**Kick-off: omnidirectional heavy-load transport platform**

Aircraft plants move assembly jigs between stations where there is no room to turn a trailer. They need a low battery vehicle that drives under a jig, lifts it and carries it in any direction, also sideways and turning on the spot. We build to order for one customer at a time, 12 vehicles a year, and the next customer's jig will differ.

**Load and jig**
- Payload 18 t. Its centre of gravity lies within 100 mm of the middle of the pick-up points and up to 2 m above them.
- Four flat pads, 150 mm square, on a grid of 2,450 mm along by 2,100 mm across, with their undersides 540 mm above the floor. Two diagonal pads have a plain hole, 52 mm across and 40 mm deep.
- Nothing else hangs lower. The jig's legs stand 3,000 mm apart in the clear.
- Lift the jig at least 75 mm clear, with a full stroke in 45 s or less. Hold it without power.

**Floor and driving**
- Static load on any one wheel: 18 kN at most.
- The floor is up to 10 mm out of flat and slopes up to 2%.
- At least 2.5 km/h loaded. From there, stop within 1 m.

**Size and mass**
- Length 5.5 m at most.
- Own mass 8.5 t at most. It travels by lorry and is set down by crane.

**Energy**
- 48 V on board. One shift is 3 km loaded and ten lifts.
- Recharge overnight from a 400 V, 32 A socket.

**Safety and environment**
- Indoors, with people walking close by. Detect them on all four sides, and put a stop button at each corner.
- Electrical housings to IP54.
- If the vehicle dies under a jig, the crew must be able to lower the load and tow the vehicle out.

**Design reasoning**

**What 25.5 t does to the floor**

I allow 7.5 t for the vehicle. With 18 t on top that is 250 kN. The frame should stand on three points, so that an uneven floor cannot twist it. Three equal groups, alike left and right, need a wheel count divisible by six. Twelve wheels would carry about 21 kN each, which is too much. Eighteen carry 13.9 kN.

With the load 100 mm off centre, the worst group takes 8.9 kN more, so its six wheels carry 15.4 kN each. The 2% slope, with the load's centre 2.6 m above the floor, adds 0.8 kN. Friction in the suspension can add a tenth: 17.8 kN.

**Main choices**

| Question | Chosen | Alternative | Why it loses |
|---|---|---|---|
| Any direction | Mecanum wheels, 375 x 204 mm | Steered wheels of that size | Each sweeps a 427 mm circle. Five in a row would reach 1,067 mm from the middle, where the lift heads start at 1,025. They also need 18 steering drives |
| Uneven floor | Linked hydraulic cylinders | A steel spring per wheel | To stay under 18 kN over 10 mm, a spring may have only 0.18 kN/mm. The payload's 9.8 kN per wheel would then sink the vehicle 54 mm |
| Lifting | Four screw jacks | Longer suspension stroke | 75 mm of lift and 34 of springing leave 191 of the frame's 300 mm for the guide. Its bushes stand 149 mm apart instead of 224, friction rises from 10 to 15% of the wheel load, and a wheel passes 18 kN |

**Fitting lifts between wheels**

The pads fix the lifts at 1,225 mm from the middle and 1,050 mm from the centreline. The wheels stand two, five and two a side, at 405 mm pitch, with 850 mm across each lift bay. The lifts are only 58 mm inboard of the wheels' mid-planes, so the load goes almost straight down.

Lengthwise the forces nearly balance. About the middle, one side's wheels give 9.8 x (0.405 + 0.81 + 1.66 + 2.065) = 48 kNm against the jack's 44.1 x 1.225 = 54 kNm. At the jack 12.5 kNm remain. Over the 322 mm between rail and sill that is 39 kN, or about 10 MPa in the rail.

The frame is a flat box of 20 mm webs and rails, 25 mm sills and 12 mm belly plates. It needs no dies, so another jig means new cutting files.

**Wheel and roller**

Eight rollers at 45 degrees follow the curve that makes the wheel roll on a true circle. The tread is 19 mm thick at the crown and 7 at the ends. Two equal rims stand floor to floor and hold the roller axles between them. The vehicle needs nine wheels of each hand.

The hub turns in two 32012 tapered bearings. Wheel load and side force bend it at the outer one: (17.8 kN x 61.5 mm + 1.6 kN x 187.5 mm) / 21,200 mm³ = 66 MPa.

**Drive**

I assume 2.5% rolling resistance, still to be tested: 6.3 kN, plus 5 kN for the slope. That asks 11.3 kN x 0.1875 m / 18 = 118 Nm per wheel. At 45 degrees half the wheels stand still. The other nine turn 1.41 times as fast as ahead, and up the slope each needs 11.3 kN x 0.1875 m / (9 x 1.41) = 167 Nm. A 1 kW motor through 70:1 would give 200 Nm, but only 2.1 km/h that way. So each wheel has a 1.5 kW servo motor, as the lifts do, through 50:1: 210 Nm running and 290 peak. At 3,000 rpm the vehicle does 3.0 km/h at 45 degrees, and the motion controller holds it to that in every direction.

**Suspension**

Each carrier slides on two 40 mm posts, 12 mm down and 22 up. The wheel's overhang bends a post at about 60 MPa. A 50 mm plunger carries the frame through a ball-ended rod, which keeps side load off the cylinder. Loaded, it works at (13.9 - 1.3) kN / 1,963 mm² = 64 bar.

The front six cylinders form one circuit, the rear left six and rear right six the others. Each has a 0.16 l accumulator, charged to 10 bar. Between 14 bar empty and 64 bar loaded its gas shrinks by 0.089 l, which sinks the frame 8 mm.

Post stems are ground 0.2 mm off the axis of their ends. Turning the posts matches their pitch to the carrier's bushes.

**Lift**

| Per lift | Value |
|---|---|
| Even share of 18 t | 44 kN |
| Load 100 mm off centre | 50 kN |
| Rigid jig on two diagonal jacks, load off centre, on the slope | 96 kN |
| Drive, rated and peak | 58 and 100 kN |
| Jack rating | 100 kN |

The Tr 60 x 9 spindle locks itself, and the motor has a brake. At 5.6 mm/s the 180 mm stroke takes 32 s. The jack stands on a 40 mm thick foot: 96 kN x 100 mm / 50,700 mm³ = 189 MPa.

Four 30 mm rods take side load. If power fails while driving, the brakes slow the vehicle at 1.1 m/s². If all four heads share the push, each rod takes 1.3 kN, 270 mm above its sleeve: 130 MPa. If the cups slip and only the two cones hold the jig, their rods see 260 MPa, which must be checked against the rod steel before release.

Two diagonal heads carry cones, 50 mm at the base and 26 at the tip, for the jig's holes. The other two carry flat-rimmed cups.

**Pieces and processes**

| Pieces | Material | Process | What it asks of the shape |
|---|---|---|---|
| Frame plates | S355 | Laser cut, the 40 mm jack feet by plasma; drilled, welded | Flat parts; post seats finished after welding |
| Deck covers, wheel guards | S235 | Laser cut, bent where needed, powder coated | Constant 5 mm sheet |
| Rims, carriers | Ductile iron | Sand cast, machined | 432 and 216 a year justify patterns; raised pads limit cutting |
| Hubs | 42CrMo4 | Turned, milled | Round, one keyway |
| Roller cores; axles | C45; 100Cr6 | Turned; axles hardened and ground | Journals for needle bearings |
| Treads | Polyurethane rubber | Cast on the core, turned | Bonded to a plain tube |
| Posts; guide rods | C45; hardened shaft | Turned, chromed; posts also ground | Plain sliding surfaces |
| Lift heads, guide plates | S355 | Milled | Rod pattern and pilot in one piece |

Bought parts include gearmotors, jacks, cylinders, bearings, scanners, drives, batteries and switchgear.

**Power, cables and oil**

Eight 12 V, 180 Ah blocks in two strings give 48 V and 17.3 kWh. Each of the 22 motors has its servo drive nearby, so motor leads stay short. The leads to the carriers have slack for the travel. The 48 V cables, the 24 V and signal cables, and the oil hoses pass the bulkheads through separate 64 mm holes.

**Assembly and service**

1. Weld the frame, finish its holes and paint it.
2. Lower each carrier, with its hub, inboard of the rail and push it out through the wall. The 168 mm hub flange passes the 184 mm arch.
3. Drop in the posts, set them and screw them down.
4. Add jacks and gearmotors, then wheels, guides and heads.
5. Fit electrics and batteries, connect and bleed the oil circuits, then close the deck.

A wheel comes off outward after six M16 screws.

**Check against the brief**

- **Payload 18 t, off centre and high:** stability met by calculation; load sharing missed. Two diagonal jacks alone would stand at 96 of their rated 100 kN and pass it in a power-loss stop, so all four heads must be levelled to the jig. Before release each lift needs a load cell, which the model doesn't have, and the safety controller must allow driving with a lifted jig only while all four carry their share. The cell's place is still to be worked out: under the cup its lead must follow 180 mm of stroke, and under the jack it must bear the bending of the foot. The controller also needs more inputs, as its 19 plugs are all taken. The support triangle's nearest edge is 664 mm from the middle; offset, slope and power-loss braking together move the resultant about 330 mm.
- **Jig fit:** height and width met. The lowered cones reach 483 mm, under pads at 540. Width is 2,620 mm over the scanner guards, between legs 3,000 apart. The cones have 1 mm of play all round, so the jig's holes must be placed accurately. Whether both cones enter isn't shown until the buyer gives the tolerance of the holes' spacing.
- **Clear lift 75 mm:** met, about 89 mm after suspension and treads sink.
- **Stroke time:** met, 32 s with the load on all four jacks. If two diagonal ones carry it, they exceed the drives' 58 kN rating, so the missing load cells must also stop a lift until the heads are levelled.
- **Holding without power:** met, self-locking thread and brake. Even without friction, 96 kN x 9 mm / (2π x 80) asks only 1.7 of the brake's 8 Nm.
- **Wheel load 18 kN:** 17.8 kN calculated, with slope and friction. About 300 kg more own mass would use up the margin, so this is to be tested on the weighed vehicle.
- **Floor 10 mm out of flat:** met, 12 mm down when empty and 14 up when loaded. The rims clear the floor by less than 4 mm under load, so sharp steps and debris are a weak spot. This stays open: the buyer must say what steps lie on the route, and higher ones need rollers that stand out further past the rims and the roller bearings.
- **2.5 km/h; 2% slope:** 3.0 km/h by gearing in every direction; loaded running to be tested. Diagonally up the slope nine wheels need 167 of 210 Nm, so the rolling resistance may reach 3.7% before they pass their rating.
- **Stop within 1 m:** 0.58 m from 3.0 km/h at 0.6 m/s², plus reaction; to be tested. Ahead the gearing alone would allow 4.2 km/h and a stop of over 1 m, so the controller's speed limit must be tested too.
- **Any direction:** met by the wheel pattern.
- **Length 5.5 m:** met, 4,976 mm over the scanner guards.
- **Lorry:** the width of 2,620 mm is over the 2,550 that EU roads allow without a permit, so the bolted scanner guards must come off for the journey. That leaves 2,420 mm over the wheels.
- **Mass 8.5 t:** 7.5 t estimated; to be weighed. A four-leg sling may not share the load, so any two diagonal rings must carry the vehicle. With the legs at 45 degrees, the hook 2.4 m above the rings, each then takes 3.75 t / 0.71 = 5.3 t. M20 rings would carry 3.5 t; the four are M30, for 6.7 t each. Their threads need 30 mm of steel, so a 12 mm pad is welded to the 20 mm end plate under each ring.
- **48 V:** met.
- **Shift:** about 10 of 17.3 kWh; to be tested.
- **Overnight charge:** 360 Ah at 60 A takes 6 h plus the final phase; to be tested.
- **People:** four scanners on two diagonal corners face all four sides; fields to be tested. Four stop buttons: met.
- **IP54:** specified for the housings; to be confirmed for each unit. The bays themselves are open.
- **Dead vehicle:** an outside 24 V supply releases either the lift brakes, for winding down by hand, or the wheel brakes, for towing. To be tested.
- **12 a year:** met by processes without dies; only the castings need patterns and the treads a mould.

design.py (build123d, millimetres) builds the pieces and their assembly, and ends with product, the parts list, where each made piece names the folder of its shop programs. Part 1 of 4:

FILE: design.py
"""Omnidirectional heavy-load transporter: 18 Mecanum wheels, four lifting columns, 18 t payload."""

import math

from build123d import *


# Vehicle: the front is at -y, the left side at +x
LENGTH, END_WIDTH, DECK, FLOOR = 4540, 1980, 415, 65
WHEEL_PITCH, PAIR_Y, WHEEL_X = 405, 1862.5, 1108
LIFT_X, LIFT_Y, STROKE = 1050, 1225, 180
STATIONS = [-PAIR_Y - WHEEL_PITCH / 2, -PAIR_Y + WHEEL_PITCH / 2, *(k * WHEEL_PITCH for k in range(-2, 3)), PAIR_Y - WHEEL_PITCH / 2, PAIR_Y + WHEEL_PITCH / 2]
WHEEL_ANGLES = [173, 115, 32, 13, 0, 12, 12, 30, 5]

# Frame
PLATE_T, SILL_T, BELLY_T, COVER_T = 20, 25, 12, 5
WALL_X, SPINE_X, RAIL_IN, RAIL_OUT = 950, 305, 745, 958
FRAME_TOP = DECK - COVER_T
WEB_TOP, SILL_TOP, BELLY_TOP = FRAME_TOP - PLATE_T, FLOOR + SILL_T, FLOOR + BELLY_T
FRONT = -LENGTH / 2
PAIR_HALF, BAY_HALF = LENGTH / 2 - PLATE_T - PAIR_Y, 230
MIDDLE_HALF = LIFT_Y - BAY_HALF - PLATE_T
CROSSBEAMS = [LIFT_Y - BAY_HALF - PLATE_T / 2, LIFT_Y + BAY_HALF + PLATE_T / 2]
PAIR_WHEELS, MIDDLE_WHEELS = [-WHEEL_PITCH / 2, WHEEL_PITCH / 2], STATIONS[2:7]
ARCH_W, ARCH_Z = 184, 190
LEDGE_W, BAR_W, BAR_SCREW_X = 40, 70, [540, 690]
LANE_Z, LANE_D = 335, 64
POWER_X, SIGNAL_X, OIL_X, CENTRE_X = 385, 470, 720, 110
SPINE_POWER, SPINE_SIGNAL = -230, -325
BUTTON_LEAD_Y, BUTTON_LEAD_Z, GLAND_D = 2228, 355, 16
HOSE_Z, HOSE_HOLE = 260, 20

# Deck
COVER_X, SEAM = 784, 1
SEAMS = [1.5 * WHEEL_PITCH, 1479, LENGTH / 2]
SCREW_ROWS = [SEAMS[0] - 17.5, SEAMS[0] + 17.5, CROSSBEAMS[1], PAIR_Y - PAIR_HALF + LEDGE_W / 2, PAIR_Y + PAIR_HALF - LEDGE_W / 2]
ROW_X, EDGE_X, GUARD_SCREW_X = [-620, 0, 620], 763, 807
EDGE_SCREWS = {"centre": [-SCREW_ROWS[0], 0, SCREW_ROWS[0]], "lift": [-SCREW_ROWS[1], -1045, -CROSSBEAMS[1]], "end": [-SCREW_ROWS[3], -PAIR_Y, -SCREW_ROWS[4]]}
GUARD_SCREWS = {"middle": [-1045, -325, 325, 1045], "end": [-1405, -1630, -SCREW_ROWS[4]]}
SLOT_X, SLOT_L, SLOT_W = 700, 140, 36
SLOTS = {"centre": [-425, 425], "lift": [-790, -1170], "end": [-1655, -2070]}
VENT_X, VENT_Y, VENT_PITCH, VENT_D = 570, [-2035, -1640], 40, 8
FAN_AT, FAN_SIZE, FAN_T, FAN_PITCH, GRILLE_SIZE, GRILLE_T = (590, -1185), 140, 38, 124.5, 165, 3
GUARD_BEND_X, GUARD_X, GUARD_SLOPE, GUARD_R = 992, 1200, 3, 6
GUARD_STRIP_X, GUARD_TAB_X, HEAD_ROOM = 961, 989, 4
FLAP_ANGLE, FLAP_LEG, MIDDLE_FLAP_LEG, FLAP_GAP = 45, 98, 112, 2
FLAP_FRONT, FLAP_BAY, FLAP_MIDDLE = 2194, 1508, 925
CHEEK_W, CHEEK_T = 64, 5
HOOD_W, HOOD_H, HOOD_LAND, HOOD_X, HOOD_DOWN, HOOD_SCREW = 60, 45, 3, 116, 34, 24
BUTTON_D, BUTTON_HOLE, BUTTON_NOTCH = 22, 22.5, 3.2  # the panel hole of IEC 60947-5-1
HOOD_POCKET, CONTACT_D, CONTACT_L = 36, 30, 30

# Wheel
WHEEL_R, ROLLERS, ROLLER_ANGLE, ROLLER_PITCH_R = 187.5, 8, 45, 147.5
ROLLER_HALF, ROLLER_END_R = 90, 27.9
CORE_D, CORE_BORE, AXLE_D, AXLE_BELLY, AXLE_SHOULDER = 42.4, 31, 25, 30, 66  # a stock tube, under a tread of 19 at the crown and 7 at the ends
NEEDLE_D, NEEDLE_L, THRUST_D, THRUST_T, END_PLAY = 32, 20, 44, 6, 0.25
FIT_D, FIT_L, FIT_HEAD_D, FIT_HEAD_H, FIT_KEY, FIT_M, FIT_THREAD = 12, 25, 18, 9, 6, 10, 16  # the shoulder screw of ISO 7379
PAD, PAD_D, PAD_H = ROLLER_HALF + THRUST_T + END_PLAY, 36, 1.5
POCKET_D, POCKET_FLOOR, DRILL_POINT = 20, PAD + 14, math.tan(math.radians(31))
RIM_R, RIM_HALF, RIM_BACK, RIM_EDGE, RIM_FLOOR = 181, 102, 86, 94, 14
DISH_R, BOWL_R, FLOOR_R, FLOOR_STEP = 130, 140, 85, 12
RIM_LAND_R, LUG_BACK, NOTCH_FLOOR, NOTCH_WALL = 104, 24, POCKET_FLOOR + 5, 11
PILOT_D, WHEEL_PCD, WHEEL_SCREWS = 100, 140, 6
RIM_SCREW_AT, RIM_DOWEL_AT, RIM_SCREW_SINK = 30, 90, 7.5

# Wheel drive and suspension, along the axle from the plane of the posts
POST_X, POST_Y, POST_D, POST_HEAD_D, POST_SPIGOT, POST_SEAT, BUMP, DROOP = 885, 120, 40, 45, 24, 8, 22, 12
EAR_D, EAR_CORE, BUSH_D, BUSH_L = 68, 47, 44, 30
POST_PLAY, POST_THROW, POST_CONE = 0.2, 0.2, 3  # chromed, a stem has 0.16 of play in a bush that its seat has closed to 39.99
SPANNER_D, SPANNER_PCD, SPANNER_DEPTH = 6, 30, 8
EAR_LOW, EAR_HIGH = WHEEL_R - SILL_TOP - DROOP, WEB_TOP - WHEEL_R - BUMP
WIPER_D, WIPER_T, WIPER_SEAT, NIPPLE_X, NIPPLE_SEAT = 50, 5, 6, 120, 1 - EAR_D / 2
CARRIER_BACK, CARRIER_BLOCK, CARRIER_NOSE, CARRIER_CORE, BAND_D, BAND_L = -40, 36, 185, 86, 123, 50  # the core leaves the cups' shoulders: 85 to 88 for a 32012
BEARING_BORE, BEARING_D, BEARING_T, INNER_BEARING, OUTER_BEARING = 60, 95, 23, -10, 173
CUP_BORE, NEEDLE_SEAT, HUB_PILOT = BEARING_D - 0.04, NEEDLE_D - 0.04, PILOT_D - 0.1  # N7, R7 and e8
CONE_SHAFT, CONE_SLIDE, HUB_WAIST = BEARING_BORE + 0.02, BEARING_BORE - 0.02, 58  # m6 for the outer cone, g6 for the one that the nut sets
SEAL_BORE, SEAL_D, SEAL_T, NUT_T = 95, 110, 10, 11
WHEEL_OUT = WHEEL_X - POST_X
FLANGE_D, FLANGE_T, STUB_D, STUB_END, STUB_ROOT = 168, 20, 50, -110, -26
KEY_W, KEY_H, KEY_L, KEY_AT, KEY_DEPTH = 14, 9, 70, -71, 5.5
GEAR_FLANGE, GEAR_FLANGE_T, GEAR_PILOT, GEAR_SCREW_PITCH, GEAR_SHAFT = 155, 15, 100, 127, 70
GEAR_L, STATOR_END, BRAKE_END, ENCODER_END = 185, 335, 380, 410
MOTOR_PLUG, ENCODER_PLUG = (95, 0, -300), (50, 0, -395)
CYLINDER_PAD, CYLINDER_D, CYLINDER_L, CYLINDER_FOOT, CYLINDER_SCREWS, PORT_Z, PORT_X, PORT_Y = 80.5, 70, 88, 12, [(0, -45), (0, 45)], 52, -62, 14
PLUNGER_D, PLUNGER_L, PLUNGER_BORE, PLUNGER_GAP, BALL_D, BALL_LIP, BALL_CENTRES = 50, 80, 32, 11, 20, 4, (-36, -75)
WHEEL_RATIO, LIFT_RATIO, WORM_RATIO, SPINDLE_LEAD = 50, 10, 8, 9

# Lift, about its spindle
HEAD_W, HEAD_L, HEAD_T, HEAD_TOP = 170, 400, 25, 615
HEAD_Z = HEAD_TOP - HEAD_T
ROD_D, ROD_X, ROD_Y, ROD_SEAT = 30, 58, 175, 4
JACK_W, JACK_L, JACK_BASE, JACK_TOP, JACK_SCREW = 170, 180, 105, 225, (120, 140)
WORM_Y, WORM_Z, SPINDLE_D, SPINDLE_PITCH, SPINDLE_PILOT = 100, 172, 60, 52, 30
WORM_D, WORM_KEY, WORM_CASE, SWITCH_L, SWITCH_D, HAND_CAP = 40, (12, 3), 72, 30, 52, 24
NECK_D, NECK_HOLE, NECK_END, NECK_SPIGOT, NECK_PCD, NECK_THREAD, ADAPTER_T, ADAPTER_SEAT = 96, 112, -160, 60, 78, 18, 25, 9
GUIDE_W, GUIDE_L, GUIDE_T, GUIDE_PLAY = 180, 414, 25, 0.04
GUIDE_TOP = JACK_TOP + GUIDE_T
SLEEVE_D, SLEEVE_SEAT, SLEEVE_TOP, ROD_BUSH_D, ROD_BUSH_L = 51.5, 52, 370, 34, 30
COLLAR_D, COLLAR_T, RELIEF_D = 59, 8, 41
SLEEVE_FOOT = JACK_TOP - COLLAR_T
BELLOWS_D, CUFF_D, CUFF_L, FOLDS = 160, 130, 20, 13
CUP_D, CUP_H, CUP_SEAT, CONE_H = 105, 25, 7, 48
STOP_D, STOP_T, STOP_WAY = 76, 15, 77  # the stop nut on the spindle's tail, and the bore that it travels in
ROD_END, SPINDLE_END = FLOOR + 17 + STROKE, JACK_BASE + 5 + STROKE  # lowered, the rods end above the belly line and the spindle within its housing
FOOT_X, FOOT_L, FOOT_R = LIFT_X + JACK_W / 2 + 5, JACK_L + 10, 15
RIB_W, RIB_Y = 80, [-FOOT_L / 2, -15]
SHIELD_T, SHIELD_Y, SHIELD_L, SHIELD_LEG, SHIELD_THREAD, SHIELD_SCREWS = 3, 142, 150, 116, 12, [(77, 82), (77, 128)]
SOCKET_HOLE, SOCKET_Z = 36, 196
CAM_PLUG, CAM_LEAD = ((JACK_W + SWITCH_L) / 2, WORM_Y, WORM_Z - 36), (147, 112)

# Fittings on the end plates, as (x, z)
BOX_AT, BOX_W, BOX_H, BOX_D, BOX_T, LID_LIP, GASKET_T = (510, 235), 400, 300, 120, 1.5, 18, 5
LID_SCREWS, BOX_SCREWS, BOX_LEAD, BOX_LEAD_D, BOX_R = (360, 260), (330, 180), (-110, 100), 50, 4.5
BOARD_AT, BOARD_W, BOARD_H, BOARD_T, BOARD_SCREWS, BOARD_LIFT = (40, 0), 150, 90, 2, (138, 78), 12
BOARD_PLUGS, FUSE_AT = [(-50, 34), (-28, 34), (40, 34), (-2, 34), (-15, -34), (35, -34)], (-44.75, 20)
RING_AT, RING_M, RING_H, RING_PAD = [(780, 372), (-780, 372)], 30, 48, (100, 64, 12)
COUPLING_AT = [(-250, 372), (250, 372), (-200, 100), (200, 100)]
SCAN_X, SCAN_W, SCAN_D, SCAN_TOP, SCAN_T, ROOF_T, SCAN_BACK_T, COLUMN_T, COLUMN_LEAD_D = -983, 300, 140, 315, 8, 4, 10, 5, 20
SCAN_LOW, SCAN_HIGH, SCAN_IN, SCAN_OUT = FLOOR + SCAN_T, SCAN_TOP - ROOF_T, 313, -327
END_SCANNER, SIDE_SCANNER, SCANNER_SCREWS, SCANNER_PLUG = (230, -38), (-SCAN_W / 2 - 16, -80), [(17, -45), (17, 45)], (14, 0, 208)
SCANNER_R, SCANNER_AXIS, SCANNER_BACK, WINDOW_LOW, WINDOW_HIGH, WINDOW_TAPER = 76, 78, 34, 9, 112, 14
SCAN_SCREWS, SCAN_LEAD, SCAN_LEAD_D, SCAN_LEAD_X = [(x, z) for x in (-815, -690) for z in (130, 260)], (SCAN_X + END_SCANNER[0], SCAN_LOW + SCANNER_PLUG[2]), 30, 5
SCAN_EYE, SCAN_EYE_D = (263, -201), 14
COLUMN_LEADS = [((SCAN_W - COLUMN_T) / 2, -34), ((COLUMN_T - SCAN_W) / 2, SIDE_SCANNER[1])]
RADIO_AT, RADIO_W, RADIO_H, RADIO_SCREW, RADIO_PLUGS, GLAND_Z = (-505, 326), 210, 95, 246, [-66, -22, 22, 66], 165
AERIAL_AT, INLET_AT, INLET_PITCH, EARTH_AT = (-445, 375), (0, 230), 70, (120, 230)
SERVICE_AT, SERVICE, SERVICE_SCREWS, SERVICE_WINDOW, SERVICE_HOLES = (-170, 230), (190, 80, 3), (170, 60), (146, 46), [(50, 0), (0, 0), (-50, 0)]

# Electrics and hydraulics
SERVO_X, SERVO_OFFSET, SERVO = 440, 110, (190, 70, 120)
SERVO_PLUGS = {"plus": -66, "minus": -44, "stop": 12, "bus": 30, "brake": 48, "signal": 66, "motor": 84}
PLUG_Y, PLUG_H, FOOT_T, FOOT_OUT = 18, 20, 3, 9
LIFT_SERVO_Y, ACCUMULATOR_AT, ACCUMULATOR, OIL_PLUG = -40, (640, -130), (190, 110, 50), (80, 16)
BLOCK, BLOCK_PITCH, TERMINAL = (513, 223, 223), 223.2, (215, 70)
PACKING, PACKED, POLE_FUSE = (400, 70, 8), 6, (40, 28, 26)
TRAY_Y, TRAY_W, TRAY_L, TRAY_H, TRAY_T, TIE_Y = 486, BLOCK[0] + 2 * PACKED, 3 * BLOCK_PITCH + BLOCK[1] + 2 * PACKED, 100, 4, 464
BLOCK_TOP, CLAMP_T = BELLY_TOP + TRAY_T + BLOCK[2], 12
PANEL, PANEL_SCREWS = (530, 690, 10), (490, 300)
PANEL_TOP = BELLY_TOP + PANEL[2]
CHARGER = (PANEL_SCREWS[0] - 2 * FOOT_OUT, 340, 140)
# size, places on the panel, and plugs
UNITS = {
    "Main fuse": ((130, 50, 45), [(-120, 250)], [(-45, -12), (-45, 12), (45, 0)]),
    "Isolator": ((110, 80, 70), [(120, 250)], [(-35, 0), (35, 0), (0, -25)]),
    "Control fuse": ((60, 30, 40), [(-130, -130)], [(20, 0), (-20, 0)]),
    "Contactor": ((100, 76, 90), [(140, 75), (-90, 75)], [(28, 14), (-28, 14), (-14, -22), (14, -22)]),
    "Precharge relay": ((84, 36, 40), [(150, 4)], [(-30, 0), (30, 0), (-10, 0), (10, 0)]),
    "Precharge resistor": ((150, 40, 30), [(140, -55)], [(-60, 0), (60, 0)]),
    "Bus terminal": ((210, 80, 50), [(-100, -55)], [(30 * k, y) for y in (22, -22) for k in range(-3, 4)]),
    "Converter": ((190, 100, 60), [(-130, -220)], [(-60, 30), (-30, 30), (60, -30)]),
    "Motion controller": ((190, 110, 70), [(125, -170)], [(x, 30) for x in (-70, -35, 0, 35, 70)] + [(-70, -30), (0, -30), (70, -30), (-35, -30)]),
    "Safety controller": ((240, 60, 90), [(40, -310)], [(22 * k, y) for y in (14, -14) for k in range(-4, 5)] + [(110, 14)]),
    "Horn": ((80, 60, 50), [(-185, -310)], [(25, 0)]),
}
# size, place on the rear belly plate, and plugs
BRAKE_UNITS = {
    "Brake converter": ((215, 115, 50), (110, 1590), [(-70, -20), (70, -20), (90, 35)]),
    "Brake box": ((200, 90, 70), (150, 2100), [(x, y) for y in (25, -25) for x in (-80, -30, 20, 70)]),
}

# Standard sizes: head diameter, key and clearance hole of each metric thread
HEAD = {3: 5.5, 4: 7, 5: 8.5, 6: 10, 8: 13, 10: 16, 12: 18, 16: 24}
HEX_KEY = {3: 2.5, 4: 3, 5: 4, 6: 5, 8: 6, 10: 8, 12: 10, 16: 14}
CLEAR = {3: 3.4, 4: 4.5, 5: 5.5, 6: 6.6, 8: 9, 10: 11, 12: 13.5, 16: 17.5, 20: 22}
PITCH = {3: 0.5, 4: 0.7, 5: 0.8, 6: 1, 8: 1.25, 10: 1.5, 12: 1.75, 16: 2, 20: 2.5}

ON = (Align.CENTER, Align.CENTER, Align.MIN)
UNDER = (Align.CENTER, Align.CENTER, Align.MAX)
CUT = Mode.SUBTRACT
FLIP, HALF_TURN = Rot(180, 0, 0), Rot(0, 0, 180)
BOTH_ENDS = [Location(), HALF_TURN]
OUTWARD = Location(Plane((0, 0, 0), x_dir=(0, 0, 1), z_dir=(1, 0, 0)))
FRONT_FACE = Location(Plane.XZ.offset(-FRONT))


def grid(a, b):
    return [(s * a / 2, t * b / 2) for s in (-1, 1) for t in (-1, 1)]


def mirrored(xs, ys):
    return [(s * x, y) for s in (1, -1) for x in xs for y in ys]


def up(z):
    return Pos(0, 0, z)


def at_height(points, z):
    return [Pos(x, y, z) for x, y in points]


def on_circle(d, *angles):
    return [Rot(0, 0, a) * Pos(d / 2, 0, 0) for a in angles]


def outline(points, plane=Plane.XZ):
    """A closed polygon; on XZ it is the half section (r, z) of a round piece. A third number rounds that corner."""
    with BuildSketch(plane) as sketch:
        with BuildLine():
            Polyline(*[p[:2] for p in points], close=True)
        make_face()
        for x, y, radius in [p for p in points if len(p) == 3]:
            fillet(sketch.vertices().sort_by_distance((x, y, 0))[0], radius)
    return sketch.sketch


def rectangle(x0, x1, y0, y1, z=0):
    return outline([(x0, y0), (x1, y0), (x1, y1), (x0, y1)], Plane.XY.offset(z))


def rounded(w, h, r, z=0):
    with BuildSketch(Plane.XY.offset(z)) as sketch:
        RectangleRounded(w, h, r)
    return sketch.sketch


def hexagon(across, z):
    with BuildSketch(Plane.XY.offset(z)) as sketch:
        RegularPolygon(across / 2, 6, major_radius=False)
    return sketch.sketch


def rod(d, z0, z1, mode=Mode.ADD):
    with Locations((0, 0, min(z0, z1))):
        Cylinder(d / 2, abs(z1 - z0), align=ON, mode=mode)


def holes(places, d, depth):
    """Holes that go down from each place."""
    with Locations(*places):
        Cylinder(d / 2, depth, align=UNDER, mode=CUT)


def tapped(places, m, depth):
    """Blind threads, drilled three pitches deeper."""
    holes(places, m, depth)
    holes(places, m - PITCH[m], depth + 3 * PITCH[m])


def countersunk(places, m, depth):
    """Seats for ISO 10642 screws."""
    holes(places, CLEAR[m], depth)
    with Locations(*places):
        Cone(m / 2, 1.12 * m, 0.62 * m, align=UNDER, mode=CUT)


def counterbored(places, m, sink, depth):
    holes(places, CLEAR[m], depth)
    holes(places, HEAD[m] + 2, sink)


def button_holes(places, depth):
    """Panel holes for 22 mm operators, each with the notch that stops it turning."""
    holes(places, BUTTON_HOLE, depth)
    holes([at * Pos(0, BUTTON_HOLE / 2, 0) for at in places], BUTTON_NOTCH, depth)


def past(t, angle, r):
    """From a sheet's edge (x off the sheet, z up, underside at 0) to the start of the leg beyond a bend."""
    pivot = t + r if angle > 0 else -r
    return Pos(0, 0, pivot) * Rot(0, -angle, 0) * Pos(0, 0, -pivot)


def flange(edge, width, t, angle, r, leg):
    """Bends a leg onto a sheet's edge, up for a positive angle."""
    with BuildSketch(Plane(edge * Location(Plane.YZ))) as section:
        Rectangle(width, t, align=(Align.CENTER, Align.MIN))
    pivot = edge * Pos(0, 0, t + r if angle > 0 else -r)
    revolve(section.sketch, Axis(pivot.position, Plane(edge).y_dir * (-1 if angle > 0 else 1)), abs(angle))
    with Locations(edge * past(t, angle, r)):
        Box(leg, width, t, align=(Align.MIN, Align.CENTER, Align.MIN))


def pan(w, l, h, t, r):
    """An open box folded from one sheet, w x l x h outside, with open corners."""
    flat_w, flat_l = w - 2 * (t + r), l - 2 * (t + r)
    Box(flat_w, flat_l, t, align=ON)
    for turn, out, width in [(0, flat_w, flat_l), (90, flat_l, flat_w), (180, flat_w, flat_l), (270, flat_l, flat_w)]:
        flange(Rot(0, 0, turn) * Pos(out / 2, 0, 0), width, t, 90, r, h - t - r)


# ---- Frame: flat plates, each with its underside on z = 0, but the end plates with their outer face there

def end_plate(drilled):
    with BuildPart() as plate:
        extrude(rectangle(-END_WIDTH / 2, END_WIDTH / 2, FLOOR, FRAME_TOP), -PLATE_T)
        for points, d in [(RING_AT, RING_M), (COUPLING_AT, 16), (SCAN_SCREWS, CLEAR[10]), ([SCAN_LEAD], SCAN_LEAD_D), *drilled]:
            holes(at_height(points, 0), d, PLATE_T)
    return plate.part


def around(centre, offsets):
    return [(centre[0] + a, centre[1] + b) for a, b in offsets]


RADIO_SCREWS = around(RADIO_AT, [(-RADIO_SCREW / 2, 0), (RADIO_SCREW / 2, 0)])
GLANDS = [(RADIO_AT[0] + x, GLAND_Z) for x in RADIO_PLUGS]


def make_front_plate():
    return end_plate([(around(BOX_AT, grid(*BOX_SCREWS)) + RADIO_SCREWS, 6), (around(BOX_AT, [BOX_LEAD]), BOX_LEAD_D), (GLANDS, GLAND_D)])


def make_rear_plate():
    with BuildPart() as plate:
        add(end_plate([([AERIAL_AT], 12), ([INLET_AT], 56), ([EARTH_AT], 8), (around(INLET_AT, grid(INLET_PITCH, INLET_PITCH)) + around(SERVICE_AT, grid(*SERVICE_SCREWS)), 6)]))
        extrude(Pos(*SERVICE_AT) * rounded(*SERVICE_WINDOW, 15), -PLATE_T, mode=CUT)
    return plate.part


def make_ring_pad():  # tapped through together with the end plate, for a thread as long as it is wide
    with BuildPart() as pad:
        Box(*RING_PAD, align=ON)
        holes([up(RING_PAD[2])], RING_M, RING_PAD[2])
    return pad.part


def make_cheek():
    """Closes the corner between the end plate and a wheel guard's flap."""
    with BuildPart() as cheek:
        extrude(outline([(0, 0), (0, -CHEEK_W), (5, -CHEEK_W), (CHEEK_W, -5), (CHEEK_W, 0)], Plane.XY), CHEEK_T, dir=(0, 0, 1))
    return cheek.part


def top_edge(xs, z):
    """Places on the upper edge of an upright plate."""
    return [Pos(x, z, PLATE_T / 2) * Rot(-90, 0, 0) for x in xs]


def make_crossbeam():
    with BuildPart() as beam:
        extrude(rectangle(-RAIL_OUT, RAIL_OUT, FLOOR, FRAME_TOP), PLATE_T)
        holes(at_height(mirrored([CENTRE_X, POWER_X, SIGNAL_X, OIL_X], [LANE_Z]), PLATE_T), LANE_D, PLATE_T)
        tapped(top_edge([*ROW_X, -EDGE_X, EDGE_X], FRAME_TOP), 6, 14)
    return beam.part


def make_bulkhead():
    inside = WALL_X - PLATE_T
    with BuildPart() as web:
        extrude(outline([(SPINE_X, BELLY_TOP), (RAIL_IN, BELLY_TOP), (RAIL_IN, SILL_TOP), (inside, SILL_TOP), (inside, WEB_TOP), (SPINE_X, WEB_TOP)], Plane.XY), PLATE_T)
        holes(at_height([(x, LANE_Z) for x in (POWER_X, SIGNAL_X, OIL_X)], PLATE_T), LANE_D, PLATE_T)
        tapped(top_edge(BAR_SCREW_X, WEB_TOP), 8, 18)
    return web.part


def wheel_wall(half, wheels, leads=()):
    with BuildPart() as wall:
        with BuildSketch():
            with Locations((0, SILL_TOP)):
                Rectangle(2 * half, WEB_TOP - SILL_TOP, align=(Align.CENTER, Align.MIN))
            with Locations(*[(y, ARCH_Z) for y in wheels]):
                Circle(ARCH_W / 2, mode=CUT)
                Rectangle(ARCH_W, ARCH_Z, align=(Align.CENTER, Align.MAX), mode=CUT)
        extrude(amount=PLATE_T)
        if leads:
            holes(at_height(leads, PLATE_T), GLAND_D, PLATE_T)
    return wall.part


def make_middle_wall():
    return wheel_wall(MIDDLE_HALF, MIDDLE_WHEELS)


def make_end_wall():
    return wheel_wall(PAIR_HALF, PAIR_WHEELS, mirrored([BUTTON_LEAD_Y - PAIR_Y], [BUTTON_LEAD_Z]))


def make_lift_wall():
    with BuildPart() as wall:
        extrude(rectangle(-BAY_HALF, BAY_HALF, SILL_TOP, WEB_TOP), PLATE_T)
        holes([Pos(WORM_Y, WORM_Z, PLATE_T)], NECK_HOLE, PLATE_T)
        holes([Pos(*CAM_LEAD, PLATE_T)], GLAND_D, PLATE_T)
    return wall.part


def posts(wheels):
    return [(POST_X + POST_THROW, y + s * POST_Y) for y in wheels for s in (-1, 1)]


def wheel_sill(half, wheels):
    with BuildPart() as sill:
        extrude(rectangle(RAIL_IN, RAIL_OUT, -half, half), SILL_T)
        holes(at_height(posts(wheels), SILL_T), POST_SPIGOT, POST_SEAT + 1)
        with Locations(*at_height(posts(wheels), SILL_T)):  # a post stands in this cone, clear of the unfaced plate
            Cone(POST_SPIGOT / 2 - 1, POST_SPIGOT / 2 + POST_CONE, POST_CONE + 1, align=UNDER, mode=CUT)
        with Locations(*at_height(posts(wheels), SILL_T - POST_SEAT - 1)):
            Cone(0, POST_SPIGOT / 2 - 0.25, (POST_SPIGOT / 2 - 0.25) * DRILL_POINT, align=UNDER, mode=CUT)
        countersunk([p * FLIP for p in at_height(posts(wheels), 0)], 12, SILL_T)
    return sill.part


def make_middle_sill():
    return wheel_sill(MIDDLE_HALF, MIDDLE_WHEELS)


def make_end_sill():
    return wheel_sill(PAIR_HALF, PAIR_WHEELS)


def make_lift_sill():
    with BuildPart() as sill:
        extrude(rectangle(RAIL_IN, WALL_X, -BAY_HALF, BAY_HALF), SILL_T)
    return sill.part


def make_jack_foot():
    """A short, thick bracket, welded through to the sill and the wall; the rated 44 kN bend it at 87 MPa."""
    with BuildPart() as foot:
        extrude(outline([(WALL_X, -FOOT_L / 2), (FOOT_X, -FOOT_L / 2, FOOT_R), (FOOT_X, FOOT_L / 2, FOOT_R), (WALL_X, FOOT_L / 2)], Plane.XY), JACK_BASE - FLOOR)
        countersunk([p * FLIP for p in at_height(around((LIFT_X, 0), grid(*JACK_SCREW)), 0)], 12, JACK_BASE - FLOOR)
    return foot.part


def make_lift_rib():  # stands behind the wall from sill to rail, and takes the moment of the jack's foot
    with BuildPart() as rib:
        extrude(rectangle(WALL_X - PLATE_T - RIB_W, WALL_X - PLATE_T, SILL_TOP, WEB_TOP), PLATE_T)
    return rib.part


def deck_screws():
    """Every cover and guard screw of the front half, as (x, y)."""
    rows = [(x, -y) for x in ROW_X for y in SCREW_ROWS]
    edges = mirrored([EDGE_X], [y for ys in EDGE_SCREWS.values() for y in ys if y < 0]) + [(EDGE_X, 0)]
    return rows + edges + mirrored([GUARD_SCREW_X], [y for ys in GUARD_SCREWS.values() for y in ys if y < 0])


def rail(centre, half, wheels):
    """A top rail; its threads are the same seen from either end."""
    threads = {(x, s * (y - centre)) for x, y in deck_screws() if x > RAIL_IN and abs(y - centre) < half for s in (1, -1)}
    with BuildPart() as bar:
        extrude(rectangle(RAIL_IN, RAIL_OUT, -half, half), PLATE_T)
        holes(at_height(sorted(threads), PLATE_T), 6, PLATE_T)
        if wheels:
            holes(at_height(posts(wheels), PLATE_T), POST_HEAD_D, PLATE_T)
            countersunk([Pos(POST_X, y, PLATE_T) for y in wheels], 10, PLATE_T)
    return bar.part


def make_middle_rail():
    return rail(0, MIDDLE_HALF, MIDDLE_WHEELS)


def make_end_rail():
    return rail(-PAIR_Y, PAIR_HALF, PAIR_WHEELS)


def make_lift_rail():
    return rail(-LIFT_Y, BAY_HALF, [])


def spine(half, lanes=(), z=LANE_Z, d=LANE_D):
    with BuildPart() as web:
        extrude(rectangle(-half, half, BELLY_TOP, WEB_TOP), PLATE_T)
        if lanes:
            holes([Pos(y, z, PLATE_T) for y in lanes], d, PLATE_T)
    return web.part


def make_middle_spine():
    return spine(MIDDLE_HALF)


def make_lift_spine():
    return spine(BAY_HALF, [ACCUMULATOR_AT[1]], HOSE_Z, HOSE_HOLE)


def make_end_spine():
    return spine(PAIR_HALF, [SPINE_POWER, SPINE_SIGNAL])


def feet(size):
    return [(s * (size[0] / 2 + FOOT_OUT), 0) for s in (-1, 1)]


def servo_y(station):
    return station + (SERVO_OFFSET if station <= 0 else -SERVO_OFFSET)


LIFTS = [turn * Pos(LIFT_X, y, 0) for turn in BOTH_ENDS for y in (-LIFT_Y, LIFT_Y)]
SERVOS = [turn * Pos(SERVO_X, servo_y(y), BELLY_TOP) for turn in BOTH_ENDS for y in STATIONS] + [at * Pos(SERVO_X - LIFT_X, LIFT_SERVO_Y, BELLY_TOP) for at in LIFTS]
OIL_BLOCKS = [at * Pos(ACCUMULATOR_AT[0] - LIFT_X, ACCUMULATOR_AT[1], BELLY_TOP) for at in LIFTS]
TRAYS = [turn * Pos(0, -TRAY_Y, BELLY_TOP) for turn in BOTH_ENDS]
PANEL_PLACES = [turn * Pos(0, -PAIR_Y, BELLY_TOP) for turn in BOTH_ENDS]
BRAKE_PLACES = {name: Pos(*at, BELLY_TOP) for name, (_, at, _) in BRAKE_UNITS.items()}
ACCUMULATOR_FEET = [(0, s * (ACCUMULATOR[1] / 2 + FOOT_OUT)) for s in (-1, 1)]


def belly(centre, half):
    patterns = [(SERVOS, feet(SERVO), 6), (OIL_BLOCKS, ACCUMULATOR_FEET, 6), (PANEL_PLACES, grid(*PANEL_SCREWS), 6), (TRAYS, [(0, -TIE_Y), (0, TIE_Y)], 10)]
    patterns += [([HALF_TURN * at], feet(BRAKE_UNITS[name][0]), 6) for name, at in BRAKE_PLACES.items()]
    with BuildPart() as plate:
        Box(2 * RAIL_IN, 2 * half, BELLY_T, align=ON)
        for units, points, m in patterns:
            if here := [Pos(0, -centre, -FLOOR) * at * Pos(*p) for at in units for p in points if abs(at.position.Y - centre) < half]:
                holes(here, m, BELLY_T)
    return plate.part


def make_middle_belly():
    return belly(0, MIDDLE_HALF)


def make_lift_belly():
    return belly(-LIFT_Y, BAY_HALF)


def make_end_belly():
    return belly(-PAIR_Y, PAIR_HALF)


def make_ledge():
    with BuildPart() as bar:
        Box(2 * RAIL_IN, LEDGE_W, PLATE_T, align=ON)
        holes([Pos(x, 0, PLATE_T) for x in ROW_X], 6, PLATE_T)
    return bar.part


BAR_SCREWS = mirrored(BAR_SCREW_X, [0])


def make_cross_bar():
    with BuildPart() as bar:
        Box(2 * RAIL_IN - 10, BAR_W, PLATE_T, align=ON)
        holes([Pos(x, y - SEAMS[0], PLATE_T) for x in ROW_X for y in SCREW_ROWS[:2]], 6, PLATE_T)
        countersunk(at_height(BAR_SCREWS, PLATE_T), 8, PLATE_T)
    return bar.part


# ---- Deck

def cover(kind, y0, y1):
    screws = [(x, s * y) for x in ROW_X for y in SCREW_ROWS for s in (1, -1) if y0 < s * y < y1] + mirrored([EDGE_X], EDGE_SCREWS[kind])
    with BuildPart() as sheet:
        with BuildSketch():
            with Locations((0, (y0 + y1) / 2)):
                Rectangle(2 * COVER_X, y1 - y0)
            with Locations(*mirrored([SLOT_X], SLOTS[kind])):
                RectangleRounded(SLOT_W, SLOT_L, 3, mode=CUT)
            if kind == "end":
                with Locations(*[(VENT_X, y) for y in VENT_Y]), GridLocations(VENT_PITCH, VENT_PITCH, 4, 5):
                    Circle(VENT_D / 2, mode=CUT)
            if kind == "lift":
                with Locations(FAN_AT):
                    Circle(FAN_SIZE / 2 - 3, mode=CUT)
                    with GridLocations(FAN_PITCH, FAN_PITCH, 2, 2):
                        Circle(CLEAR[5] / 2, mode=CUT)
        extrude(amount=COVER_T)
        countersunk(at_height(screws, COVER_T), 6, COVER_T)
    return sheet.part


def make_centre_cover():
    return cover("centre", -SEAMS[0] + SEAM / 2, SEAMS[0] - SEAM / 2)


def make_lift_cover():
    return cover("lift", -SEAMS[1] + SEAM / 2, -SEAMS[0] - SEAM / 2)


def make_end_cover():
    return cover("end", -SEAMS[2], -SEAMS[1] - SEAM / 2)


def make_fan_grille():
    with BuildPart() as grille:
        with BuildSketch():
            RectangleRounded(GRILLE_SIZE, GRILLE_SIZE, 22)
            Circle(13, mode=CUT)
            for r in range(24, 70, 10):
                arc = Edge.make_circle(r, start_angle=300 / r, end_angle=90 - 300 / r)
                with PolarLocations(0, 4):
                    SlotArc(arc, 6, mode=CUT)
            with GridLocations(FAN_PITCH, FAN_PITCH, 2, 2):
                Circle(CLEAR[5] / 2, mode=CUT)
        extrude(amount=GRILLE_T)
    return grille.part


GUARD_INNER = COVER_X + SEAM
SLOPE = Pos(GUARD_BEND_X, 0, 0) * past(COVER_T, -GUARD_SLOPE, GUARD_R)
SLOPE_W = GUARD_X - GUARD_BEND_X


def flap_edge(y, toward):
    return SLOPE * Pos((SLOPE_W + FLAP_GAP) / 2, y, 0) * Rot(0, 0, 90 * toward)


# On the front flap of a left guard: y runs down the flap, z out of it
HOOD_SEAT = flap_edge(-FLAP_FRONT, -1) * past(COVER_T, -FLAP_ANGLE, GUARD_R) * Pos(HOOD_DOWN, HOOD_X - (SLOPE_W + FLAP_GAP) / 2, COVER_T) * Rot(0, 0, -90)


def guard(base, y0, y1, leg, screws):
    extrude(outline(base, Plane.XY), COVER_T, dir=(0, 0, 1))
    flange(Pos(GUARD_BEND_X, (y0 + y1) / 2, 0), y1 - y0, COVER_T, -GUARD_SLOPE, GUARD_R, SLOPE_W)
    for y, toward in [(y0, -1), (y1, 1)]:
        flange(flap_edge(y, toward), SLOPE_W - FLAP_GAP, COVER_T, -FLAP_ANGLE, GUARD_R, leg)
    countersunk([Pos(GUARD_SCREW_X, y, COVER_T) for y in screws], 6, COVER_T)


BAY_NOTCH = HEAD_L / 2 + HEAD_ROOM  # the lowered lift head passes here


def make_middle_guard():
    end, notch = LIFT_Y - SEAM / 2, LIFT_Y - BAY_NOTCH
    half = [(GUARD_INNER, end), (GUARD_STRIP_X, end), (GUARD_STRIP_X, notch), (GUARD_TAB_X, notch), (GUARD_TAB_X, FLAP_MIDDLE), (GUARD_BEND_X, FLAP_MIDDLE)]
    with BuildPart() as sheet:
        guard(half + [(x, -y) for x, y in reversed(half)], -FLAP_MIDDLE, FLAP_MIDDLE, MIDDLE_FLAP_LEG, GUARD_SCREWS["middle"])
    return sheet.part


def make_end_guard():
    end, notch = -LIFT_Y - SEAM / 2, -LIFT_Y - BAY_NOTCH
    base = [(GUARD_INNER, FRONT), (GUARD_TAB_X, FRONT), (GUARD_TAB_X, -FLAP_FRONT), (GUARD_BEND_X, -FLAP_FRONT), (GUARD_BEND_X, -FLAP_BAY), (GUARD_TAB_X, -FLAP_BAY),
            (GUARD_TAB_X, notch), (GUARD_STRIP_X, notch), (GUARD_STRIP_X, end), (GUARD_INNER, end)]
    with BuildPart() as sheet:
        guard(base, -FLAP_FRONT, -FLAP_BAY, FLAP_LEG, GUARD_SCREWS["end"])
        holes([HOOD_SEAT * Pos(s * HOOD_SCREW, 0, 0) for s in (-1, 1)], CLEAR[5], COVER_T)
        with BuildSketch(Plane(HOOD_SEAT * Pos(0, COVER_T, 0))):
            RectangleRounded(CONTACT_D + 4, CONTACT_D + 8, 6)
        extrude(amount=-COVER_T, mode=CUT)
    return sheet.part


def make_end_guard_mirrored():
    return mirror(make_end_guard(), Plane.XZ)


# The hood's face is z = 0 and its top +y; its mitre lies on the flap
HOOD_MITRE = Pos(0, 0, -HOOD_LAND - HOOD_H / 2) * Rot(FLAP_ANGLE - 90, 0, 0) * HALF_TURN


def make_button_hood():
    with BuildPart() as hood:
        extrude(outline([(-HOOD_H / 2, 0), (HOOD_H / 2, 0), (HOOD_H / 2, -HOOD_LAND - HOOD_H), (-HOOD_H / 2, -HOOD_LAND)], Plane.YZ), HOOD_W / 2, both=True)
        holes([Pos(0, 0, -HOOD_LAND)], HOOD_POCKET, HOOD_H)
        button_holes([Pos()], HOOD_LAND)
        tapped([HOOD_MITRE * Pos(s * HOOD_SCREW, 0, 0) * FLIP for s in (-1, 1)], 5, 10)
    return hood.part


# ---- Wheel

def roller_seat(k, hand=1):
    """The middle of roller k, with z along its axle."""
    return Rot(0, 0, (k + 0.5) * 360 / ROLLERS) * Pos(ROLLER_PITCH_R, 0, 0) * Rot(-hand * ROLLER_ANGLE, 0, 0)


SEATS = [roller_seat(k) for k in range(ROLLERS)]
BOWL = [(DISH_R, RIM_HALF), (FLOOR_R, RIM_FLOOR + FLOOR_STEP), (FLOOR_R, RIM_FLOOR), (PILOT_D / 2 + 1, RIM_FLOOR), (PILOT_D / 2, RIM_FLOOR - 1), (PILOT_D / 2, 1), (PILOT_D / 2 + 1, 0)]
RIM_FACE = [(DISH_R + 8, RIM_HALF), (RIM_R - 1, RIM_EDGE + 1), (RIM_R + 1, RIM_EDGE - 1)]
RIM_WALL = [(141, RIM_BACK), (130.5, 76), (121, 60), (111.5, 40), (RIM_LAND_R + 2, 19)]  # passes the rollers by 3
RIM_BOSS = [(RIM_LAND_R, RIM_FLOOR), (RIM_LAND_R, 1), (RIM_LAND_R - 1, 0)]
WHEEL_HOLES = on_circle(WHEEL_PCD, *range(0, 360, 360 // WHEEL_SCREWS))


def bowl(section, above=()):
    """The room in a rim: an arc runs from the mouth down to the step round the floor."""
    mouth, step, *floor = section
    with BuildPart() as room:
        with BuildSketch(Plane.XZ):
            with BuildLine():
                RadiusArc(mouth, step, BOWL_R)
                Polyline(step, *floor, (0, floor[-1][1]), (0, [*above, mouth][0][1]), *above, mouth)
            make_face()
        revolve()
    return room.part


def rim_body(face, boss, edge, pad=PAD):
    """A tooth for each roller hangs from the flange, square to the axle and with a pad for its bearing; edge is the line that the outside follows."""
    cheek, root = PAD + PAD_H, (RIM_BACK + 1) / math.sin(math.radians(ROLLER_ANGLE))
    with BuildPart() as rim:
        revolve(outline([(0, face[0][1]), *face, (RIM_R + 10, RIM_BACK + 2), (RIM_R + 10, RIM_BACK), *RIM_WALL, *boss, (0, boss[-1][1])]))
        for seat in SEATS:
            side = Plane(seat * Location(Plane.YZ)).offset(-90)
            extrude(outline([(LUG_BACK, cheek), (cheek - root, cheek), (LUG_BACK, root + LUG_BACK)], side), 125, dir=side.z_dir)
            with Locations(seat * up(pad)):
                Cone(PAD_D / 2 - (PAD - pad) * 4 / 3, PAD_D / 2 + PAD_H * 4 / 3, cheek - pad, align=ON)
        revolve(outline([*edge, (RIM_R + 50, edge[-1][1]), (RIM_R + 50, edge[0][1])]), mode=CUT)
    return rim.part


def make_rim():
    with BuildPart() as rim:
        add(rim_body(RIM_FACE, RIM_BOSS, [(RIM_R, 40), (RIM_R, RIM_HALF)]))
        add(bowl(BOWL), mode=CUT)
        floor = Pos(0, 0, RIM_FLOOR)
        holes([floor * at for at in WHEEL_HOLES], CLEAR[16], RIM_FLOOR)
        counterbored([floor * at for at in on_circle(WHEEL_PCD, RIM_SCREW_AT, RIM_SCREW_AT + 180)], 8, RIM_SCREW_SINK, RIM_FLOOR)
        holes([floor * at for at in on_circle(WHEEL_PCD, -RIM_SCREW_AT, 180 - RIM_SCREW_AT, RIM_DOWEL_AT, -RIM_DOWEL_AT)], 8, RIM_FLOOR)
        # Over each lug a notch cuts the flange into a saw tooth; in its floor lie the pocket and the reamed bore of the axle's screw
        with Locations(*[seat * Pos(-NOTCH_WALL, 0, NOTCH_FLOOR) for seat in SEATS]):
            Box(50, 70, 50, align=(Align.MIN, Align.CENTER, Align.MIN), mode=CUT)
        holes([seat * up(NOTCH_FLOOR) for seat in SEATS], POCKET_D, NOTCH_FLOOR - POCKET_FLOOR)
        holes([seat * up(POCKET_FLOOR) for seat in SEATS], FIT_D, POCKET_FLOOR - PAD)
    return rim.part


def make_rim_mirrored():
    return mirror(make_rim(), Plane.XZ)


CORE_OUTSIDE = [(CORE_D / 2, -ROLLER_HALF), (CORE_D / 2, ROLLER_HALF)]
CORE_SEAT = [(NEEDLE_D / 2 + 0.5, ROLLER_HALF), (NEEDLE_SEAT / 2, ROLLER_HALF - 1), (NEEDLE_SEAT / 2, ROLLER_HALF - NEEDLE_L - 1), (CORE_BORE / 2, ROLLER_HALF - NEEDLE_L - 5)]


def make_roller_core():
    with BuildPart() as core:
        revolve(outline(CORE_OUTSIDE + CORE_SEAT + [(r, -z) for r, z in reversed(CORE_SEAT)]))
    return core.part


def mecanum(turn):
    """The point (r, z) of a roller that touches the floor when the wheel has turned so far from the roller's middle."""
    u, skew = math.radians(turn), math.radians(ROLLER_ANGLE)
    return (math.hypot(1, math.cos(skew) * math.tan(u)) * (WHEEL_R * math.cos(u) - ROLLER_PITCH_R),
            ROLLER_PITCH_R * math.cos(skew) / math.tan(skew) * math.tan(u) + WHEEL_R * math.sin(skew) * math.sin(u))


def make_tread():  # polyurethane of 95 Shore A, cast hot on the primed core and turned to its crown; 14 kN sinks it by 2.8
    """Three arcs follow the Mecanum curve, so the wheel rolls on a true circle."""
    crown = [(ROLLER_END_R, -ROLLER_HALF), *(mecanum(k * 60 / ROLLERS) for k in range(-2, 3)), (ROLLER_END_R, ROLLER_HALF)]
    with BuildPart() as tread:
        with BuildSketch(Plane.XZ):
            with BuildLine():
                for k in (0, 2, 4):
                    ThreePointArc(*crown[k:k + 3])
                Polyline(crown[0], *CORE_OUTSIDE, crown[-1])
            make_face()
        revolve()
    return tread.part


AXLE = [(AXLE_D / 2 - 0.5, PAD), (AXLE_D / 2, PAD - 0.5), (AXLE_D / 2, AXLE_SHOULDER), (AXLE_BELLY / 2, AXLE_SHOULDER - 6)]
AXLE_SEAT = FIT_L - (POCKET_FLOOR - PAD) + 1  # the screw's shoulder stops 1 short of its floor
AXLE_THREAD = AXLE_SEAT + FIT_THREAD + 2


def make_roller_axle():  # as long as the pads are apart, and thick between its journals so that they stay square to the needles
    ends = [up(PAD), FLIP * up(PAD)]
    with BuildPart() as axle:
        revolve(outline([(0, PAD), *AXLE, *[(r, -z) for r, z in reversed(AXLE)], (0, -PAD)]))
        holes(ends, FIT_D, AXLE_SEAT)
        tapped(ends, FIT_M, AXLE_THREAD)
    return axle.part


def make_axle_screw():  # its head clamps the lug to the axle's end, and its shoulder fits both
    shoulder, head = FIT_D / 2 - 0.01, FIT_HEAD_D / 2
    with BuildPart() as screw:
        revolve(outline([(0, -FIT_L - FIT_THREAD), (FIT_M / 2, -FIT_L - FIT_THREAD), (FIT_M / 2, -FIT_L), (shoulder, -FIT_L), (shoulder, 0), (head, 0), (head, FIT_HEAD_H - 1), (head - 1, FIT_HEAD_H), (0, FIT_HEAD_H)]))
        extrude(hexagon(FIT_KEY, FIT_HEAD_H), -5, mode=CUT)
    return screw.part


# The bought bearing stands on the core's end face. Under load its captive, hardened race stands still on the rim's pad, and the thrust needles roll on it

def make_needle_bearing():  # cup, thrust cage, race and shroud are drawn as one
    bore = AXLE_D / 2 + 0.02
    with BuildPart() as bearing:
        revolve(outline([(bore, -NEEDLE_L), (NEEDLE_D / 2, -NEEDLE_L), (NEEDLE_D / 2, 0), (THRUST_D / 2, 0), (THRUST_D / 2, THRUST_T), (bore, THRUST_T)]))
    return bearing.part


# ---- Wheel drive and suspension: z runs outward along the axle, x is up

FLANGE_FACE = WHEEL_OUT - RIM_FLOOR
HUB_END, HUB_THREAD = WHEEL_OUT + RIM_FLOOR - 1, (STUB_ROOT, INNER_BEARING + 3)
BACK_SEAT, NOSE_SEAT = INNER_BEARING + BEARING_T, OUTER_BEARING - BEARING_T
HUB_STUB = [(STUB_D / 2 - 1, STUB_END), (STUB_D / 2 - 0.01, STUB_END + 1), (STUB_D / 2 - 0.01, STUB_ROOT), (CONE_SLIDE / 2 - 1.5, STUB_ROOT), (CONE_SLIDE / 2, STUB_ROOT + 1.5)]
HUB_RELIEF = [(CONE_SLIDE / 2, BACK_SEAT + 2), (HUB_WAIST / 2, BACK_SEAT + 6), (HUB_WAIST / 2, NOSE_SEAT - 4)]

HUB_COLLAR = [(CONE_SHAFT / 2, NOSE_SEAT), (CONE_SHAFT / 2, OUTER_BEARING), (SEAL_BORE / 2 - 1, OUTER_BEARING), (SEAL_BORE / 2, OUTER_BEARING + 2), (SEAL_BORE / 2, FLANGE_FACE - FLANGE_T), (FLANGE_D / 2, FLANGE_FACE - FLANGE_T)]
HUB_NOSE = [(FLANGE_D / 2, FLANGE_FACE - 1), (FLANGE_D / 2 - 1, FLANGE_FACE), (HUB_PILOT / 2, FLANGE_FACE), (HUB_PILOT / 2, HUB_END - 1), (PILOT_D / 2 - 1, HUB_END)]


def key_outline(x):
    with BuildSketch(Plane((x, 0, KEY_AT), x_dir=(0, 0, 1), z_dir=(1, 0, 0))) as sketch:
        SlotOverall(KEY_L, KEY_W)
    return sketch.sketch


def make_hub():
    with BuildPart() as hub:
        revolve(outline([(0, STUB_END), *HUB_STUB, *HUB_RELIEF, *HUB_COLLAR, *HUB_NOSE, (0, HUB_END)]))
        holes([Pos(0, 0, FLANGE_FACE) * at for at in WHEEL_HOLES], 16, FLANGE_T)
        extrude(key_outline(STUB_D / 2 - KEY_DEPTH), KEY_H, mode=CUT)  # DIN 6885 A 14 x 9
    return hub.part


def make_key():
    with BuildPart() as key:
        extrude(key_outline(STUB_D / 2 - KEY_DEPTH), KEY_H)
    return key.part


def carrier_casting(stock=0):
    """A block and a nose round the axle, with an ear for each post; the mould parts at z = 0."""
    back, nose, draft = CARRIER_BACK - stock, CARRIER_NOSE + stock, math.tan(math.radians(2))
    with BuildPart() as casting:
        for end in (back, CARRIER_BLOCK):
            loft([rounded(GEAR_FLANGE + 1 - 2 * draft * abs(z), GEAR_FLANGE + 1 - 2 * draft * abs(z), 14 - draft * abs(z), z) for z in (0, end)], ruled=True)
        revolve(outline([(0, 0), (69, 0), (63 - stock * 6 / CARRIER_NOSE, nose), (0, nose)]))
        extrude(outline([(-66, 0), (-64, -16), (64, -16), (66, 0), (64, 16), (-64, 16)]), POST_Y, both=True)
        bosses = [(s * POST_Y, EAR_D / 2, -EAR_LOW, EAR_HIGH) for s in (-1, 1)] + [(0, 32, 0, CYLINDER_PAD)] + [(y, 11, 0, CYLINDER_PAD) for _, y in CYLINDER_SCREWS]
        for y, r, low, high in bosses:
            revolve(outline([(low - 1.5 * stock, y), (low - stock, y + r), (high + stock, y + r), (high + 1.5 * stock, y)], Plane.XY), Axis((0, y, 0), (1, 0, 0)))
    return casting.part


PILOT_FLOOR, SEAL_FLOOR = CARRIER_BACK + 10, CARRIER_NOSE - SEAL_T - 1
GEAR_THREAD, CYLINDER_THREAD, BUSH_FLOOR, GATE = 23, 16, WIPER_SEAT + BUSH_L, (30, 18)
EAR_ENDS = [at for s in (-1, 1) for at in (Pos(EAR_HIGH, s * POST_Y, 0) * OUTWARD, Pos(-EAR_LOW, s * POST_Y, 0) * OUTWARD * FLIP)]
NIPPLES = [Pos(NIPPLE_X, s * POST_Y, NIPPLE_SEAT) * FLIP for s in (-1, 1)]
CYLINDER_SEAT = Pos(CYLINDER_PAD, 0, 0) * OUTWARD


def make_carrier():
    bore = [(GEAR_PILOT / 2 + 1, CARRIER_BACK), (GEAR_PILOT / 2, CARRIER_BACK + 1), (GEAR_PILOT / 2, PILOT_FLOOR), (CUP_BORE / 2, PILOT_FLOOR), (CUP_BORE / 2, BACK_SEAT), (CARRIER_CORE / 2, BACK_SEAT),
            (CARRIER_CORE / 2, NOSE_SEAT), (CUP_BORE / 2, NOSE_SEAT), (CUP_BORE / 2, SEAL_FLOOR), (SEAL_D / 2, SEAL_FLOOR), (SEAL_D / 2, CARRIER_NOSE - 1), (SEAL_D / 2 + 1, CARRIER_NOSE)]
    with BuildPart() as carrier:
        add(carrier_casting())
        extrude(rectangle(-(GEAR_FLANGE + 1) / 2, -70, -GATE[0] / 2, GATE[0] / 2), -GATE[1])  # where the gate is milled off
        revolve(outline([(0, CARRIER_BACK), *bore, (0, CARRIER_NOSE)]), mode=CUT)
        add(ring(BAND_D, BAND_D + 20, CARRIER_NOSE - BAND_L, CARRIER_NOSE), mode=CUT)  # true to the nose's seat; the other seat is bored from it
        holes(EAR_ENDS, WIPER_D, WIPER_SEAT)
        holes(EAR_ENDS, BUSH_D, BUSH_FLOOR)
        holes([at * Pos(0, 0, -BUSH_FLOOR) for at in EAR_ENDS[::2]], EAR_CORE, EAR_LOW + EAR_HIGH - 2 * BUSH_FLOOR)  # holds the grease
        holes([at * Pos(0, 0, 2) for at in NIPPLES], 12, 2)
        holes(NIPPLES, 6, EAR_D / 2)
        tapped([CYLINDER_SEAT * Pos(*p) for p in CYLINDER_SCREWS], 8, CYLINDER_THREAD)
        tapped([at * FLIP for at in at_height(grid(GEAR_SCREW_PITCH, GEAR_SCREW_PITCH), CARRIER_BACK)], 12, GEAR_THREAD)
    return carrier.part


# A post's stem is ground off the axis of its spigot and head. Turned with a pin spanner before their screws are tightened,
# the two posts of a carrier set their pitch to its bushes, 0.4 either way; the play takes up 0.3 of lean between them
POST_FOOT, POST_THREAD = SILL_TOP - POST_SEAT, 26
STEM_TOP, POST_SHOULDER, POST_L = WEB_TOP - POST_FOOT, WEB_TOP + 1 - POST_FOOT, FRAME_TOP - 1 - POST_FOOT
STEM_D, STEM_TURNED, POST_HEAD_R = POST_D - POST_PLAY, POST_D - POST_PLAY + 2 * POST_THROW + 0.1, (POST_HEAD_D - 0.1) / 2
POST_TIP = [(POST_SPIGOT / 2 - 1, 0), (POST_SPIGOT / 2 - 0.02, 1), (POST_SPIGOT / 2 - 0.02, POST_SEAT - POST_CONE - 0.02), (POST_SPIGOT / 2 + POST_CONE + 0.5, POST_SEAT + 0.5)]
POST = [*POST_TIP, (STEM_TURNED / 2 - 1, POST_SEAT + 0.5), (STEM_TURNED / 2, POST_SEAT + 1.5), (STEM_TURNED / 2, POST_SHOULDER),
        (POST_HEAD_R - 0.5, POST_SHOULDER), (POST_HEAD_R, POST_SHOULDER + 0.5), (POST_HEAD_R, POST_L - 1), (POST_HEAD_R - 1, POST_L)]
SPANNER_HOLES = [up(POST_L) * at for at in on_circle(SPANNER_PCD, 0, 180)]


def make_post():
    with BuildPart() as post:
        revolve(outline([(0, 0), *POST, (0, POST_L)]))
        with Locations((-POST_THROW, 0, 0)):
            add(ring(STEM_D, POST_HEAD_D, POST_SEAT, STEM_TOP), mode=CUT)
        tapped([FLIP], 12, POST_THREAD)
        holes(SPANNER_HOLES, SPANNER_D, SPANNER_DEPTH)
    return post.part


def ring(bore, d, z0, z1):
    with BuildPart() as part:
        revolve(outline([(bore / 2, z0), (d / 2, z0), (d / 2, z1), (bore / 2, z1)]))
    return part.part


def make_post_bush():
    return ring(POST_D + 0.04, BUSH_D + 0.06, -BUSH_L, 0)


def make_wiper():
    with BuildPart() as wiper:
        revolve(outline([(POST_D / 2 + 1, 0), (WIPER_D / 2 + 0.1, 0), (WIPER_D / 2 + 0.1, WIPER_T), (POST_D / 2 - 0.3, WIPER_T)]))
    return wiper.part


def make_grease_nipple():
    with BuildPart() as nipple:
        revolve(outline([(0, -5.5), (3, -5.5), (3, 3), (2.3, 6), (3.2, 8), (2, 10.5), (0, 10.5)]))
        extrude(hexagon(7, 0), 3)
    return nipple.part


def make_bearing_cone():
    with BuildPart() as cone:
        revolve(outline([(BEARING_BORE / 2, 0), (37, 0), (37, 3), (44.5, 4), (44.2, 5.5), (40.2, 21.5), (35, BEARING_T), (BEARING_BORE / 2, BEARING_T)]))
    return cone.part


def make_bearing_cup():
    with BuildPart() as cup:
        revolve(outline([(44.22, 5.5), (BEARING_D / 2, 5.5), (BEARING_D / 2, BEARING_T), (39.85, BEARING_T)]))
    return cup.part


def make_lip_seal():
    with BuildPart() as seal:
        revolve(outline([(SEAL_D / 2 + 0.15, 0), (SEAL_D / 2 + 0.15, SEAL_T), (SEAL_BORE / 2 + 2, SEAL_T), (SEAL_BORE / 2 - 0.4, 3), (SEAL_BORE / 2 - 0.4, 2), (SEAL_BORE / 2 + 3, 2), (SEAL_BORE / 2 + 4, SEAL_T - 2), (SEAL_D / 2 - 2, SEAL_T - 2), (SEAL_D / 2 - 2, 0)]))
    return seal.part


def make_locknut():
    with BuildPart() as nut:
        revolve(outline([(BEARING_BORE / 2, 0), (36.5, 0), (40, -3), (40, -NUT_T), (BEARING_BORE / 2, -NUT_T)]))
        with PolarLocations(40, 4):
            Box(6, 7, NUT_T, align=UNDER, mode=CUT)
    return nut.part


# The bought gearmotor stands on its flange face, shaft bore toward +z

def make_gear_housing():
    with BuildPart() as housing:
        extrude(rounded(GEAR_FLANGE, GEAR_FLANGE, 14), -GEAR_FLANGE_T)
        rod(GEAR_PILOT - 0.04, 0, 8)
        rod(140, -GEAR_FLANGE_T, 35 - GEAR_L)
        extrude(hexagon(130, -GEAR_L), 35)
        holes(at_height(grid(GEAR_SCREW_PITCH, GEAR_SCREW_PITCH), 0), CLEAR[12], GEAR_FLANGE_T)
        revolve(outline([(0, 8), (GEAR_SHAFT / 2 + 0.03, 8), (GEAR_SHAFT / 2 + 0.03, -59.95), (61, -59.95), (61, -110.05), (12, -110.05), (12, -GEAR_L), (0, -GEAR_L)]), mode=CUT)
    return housing.part
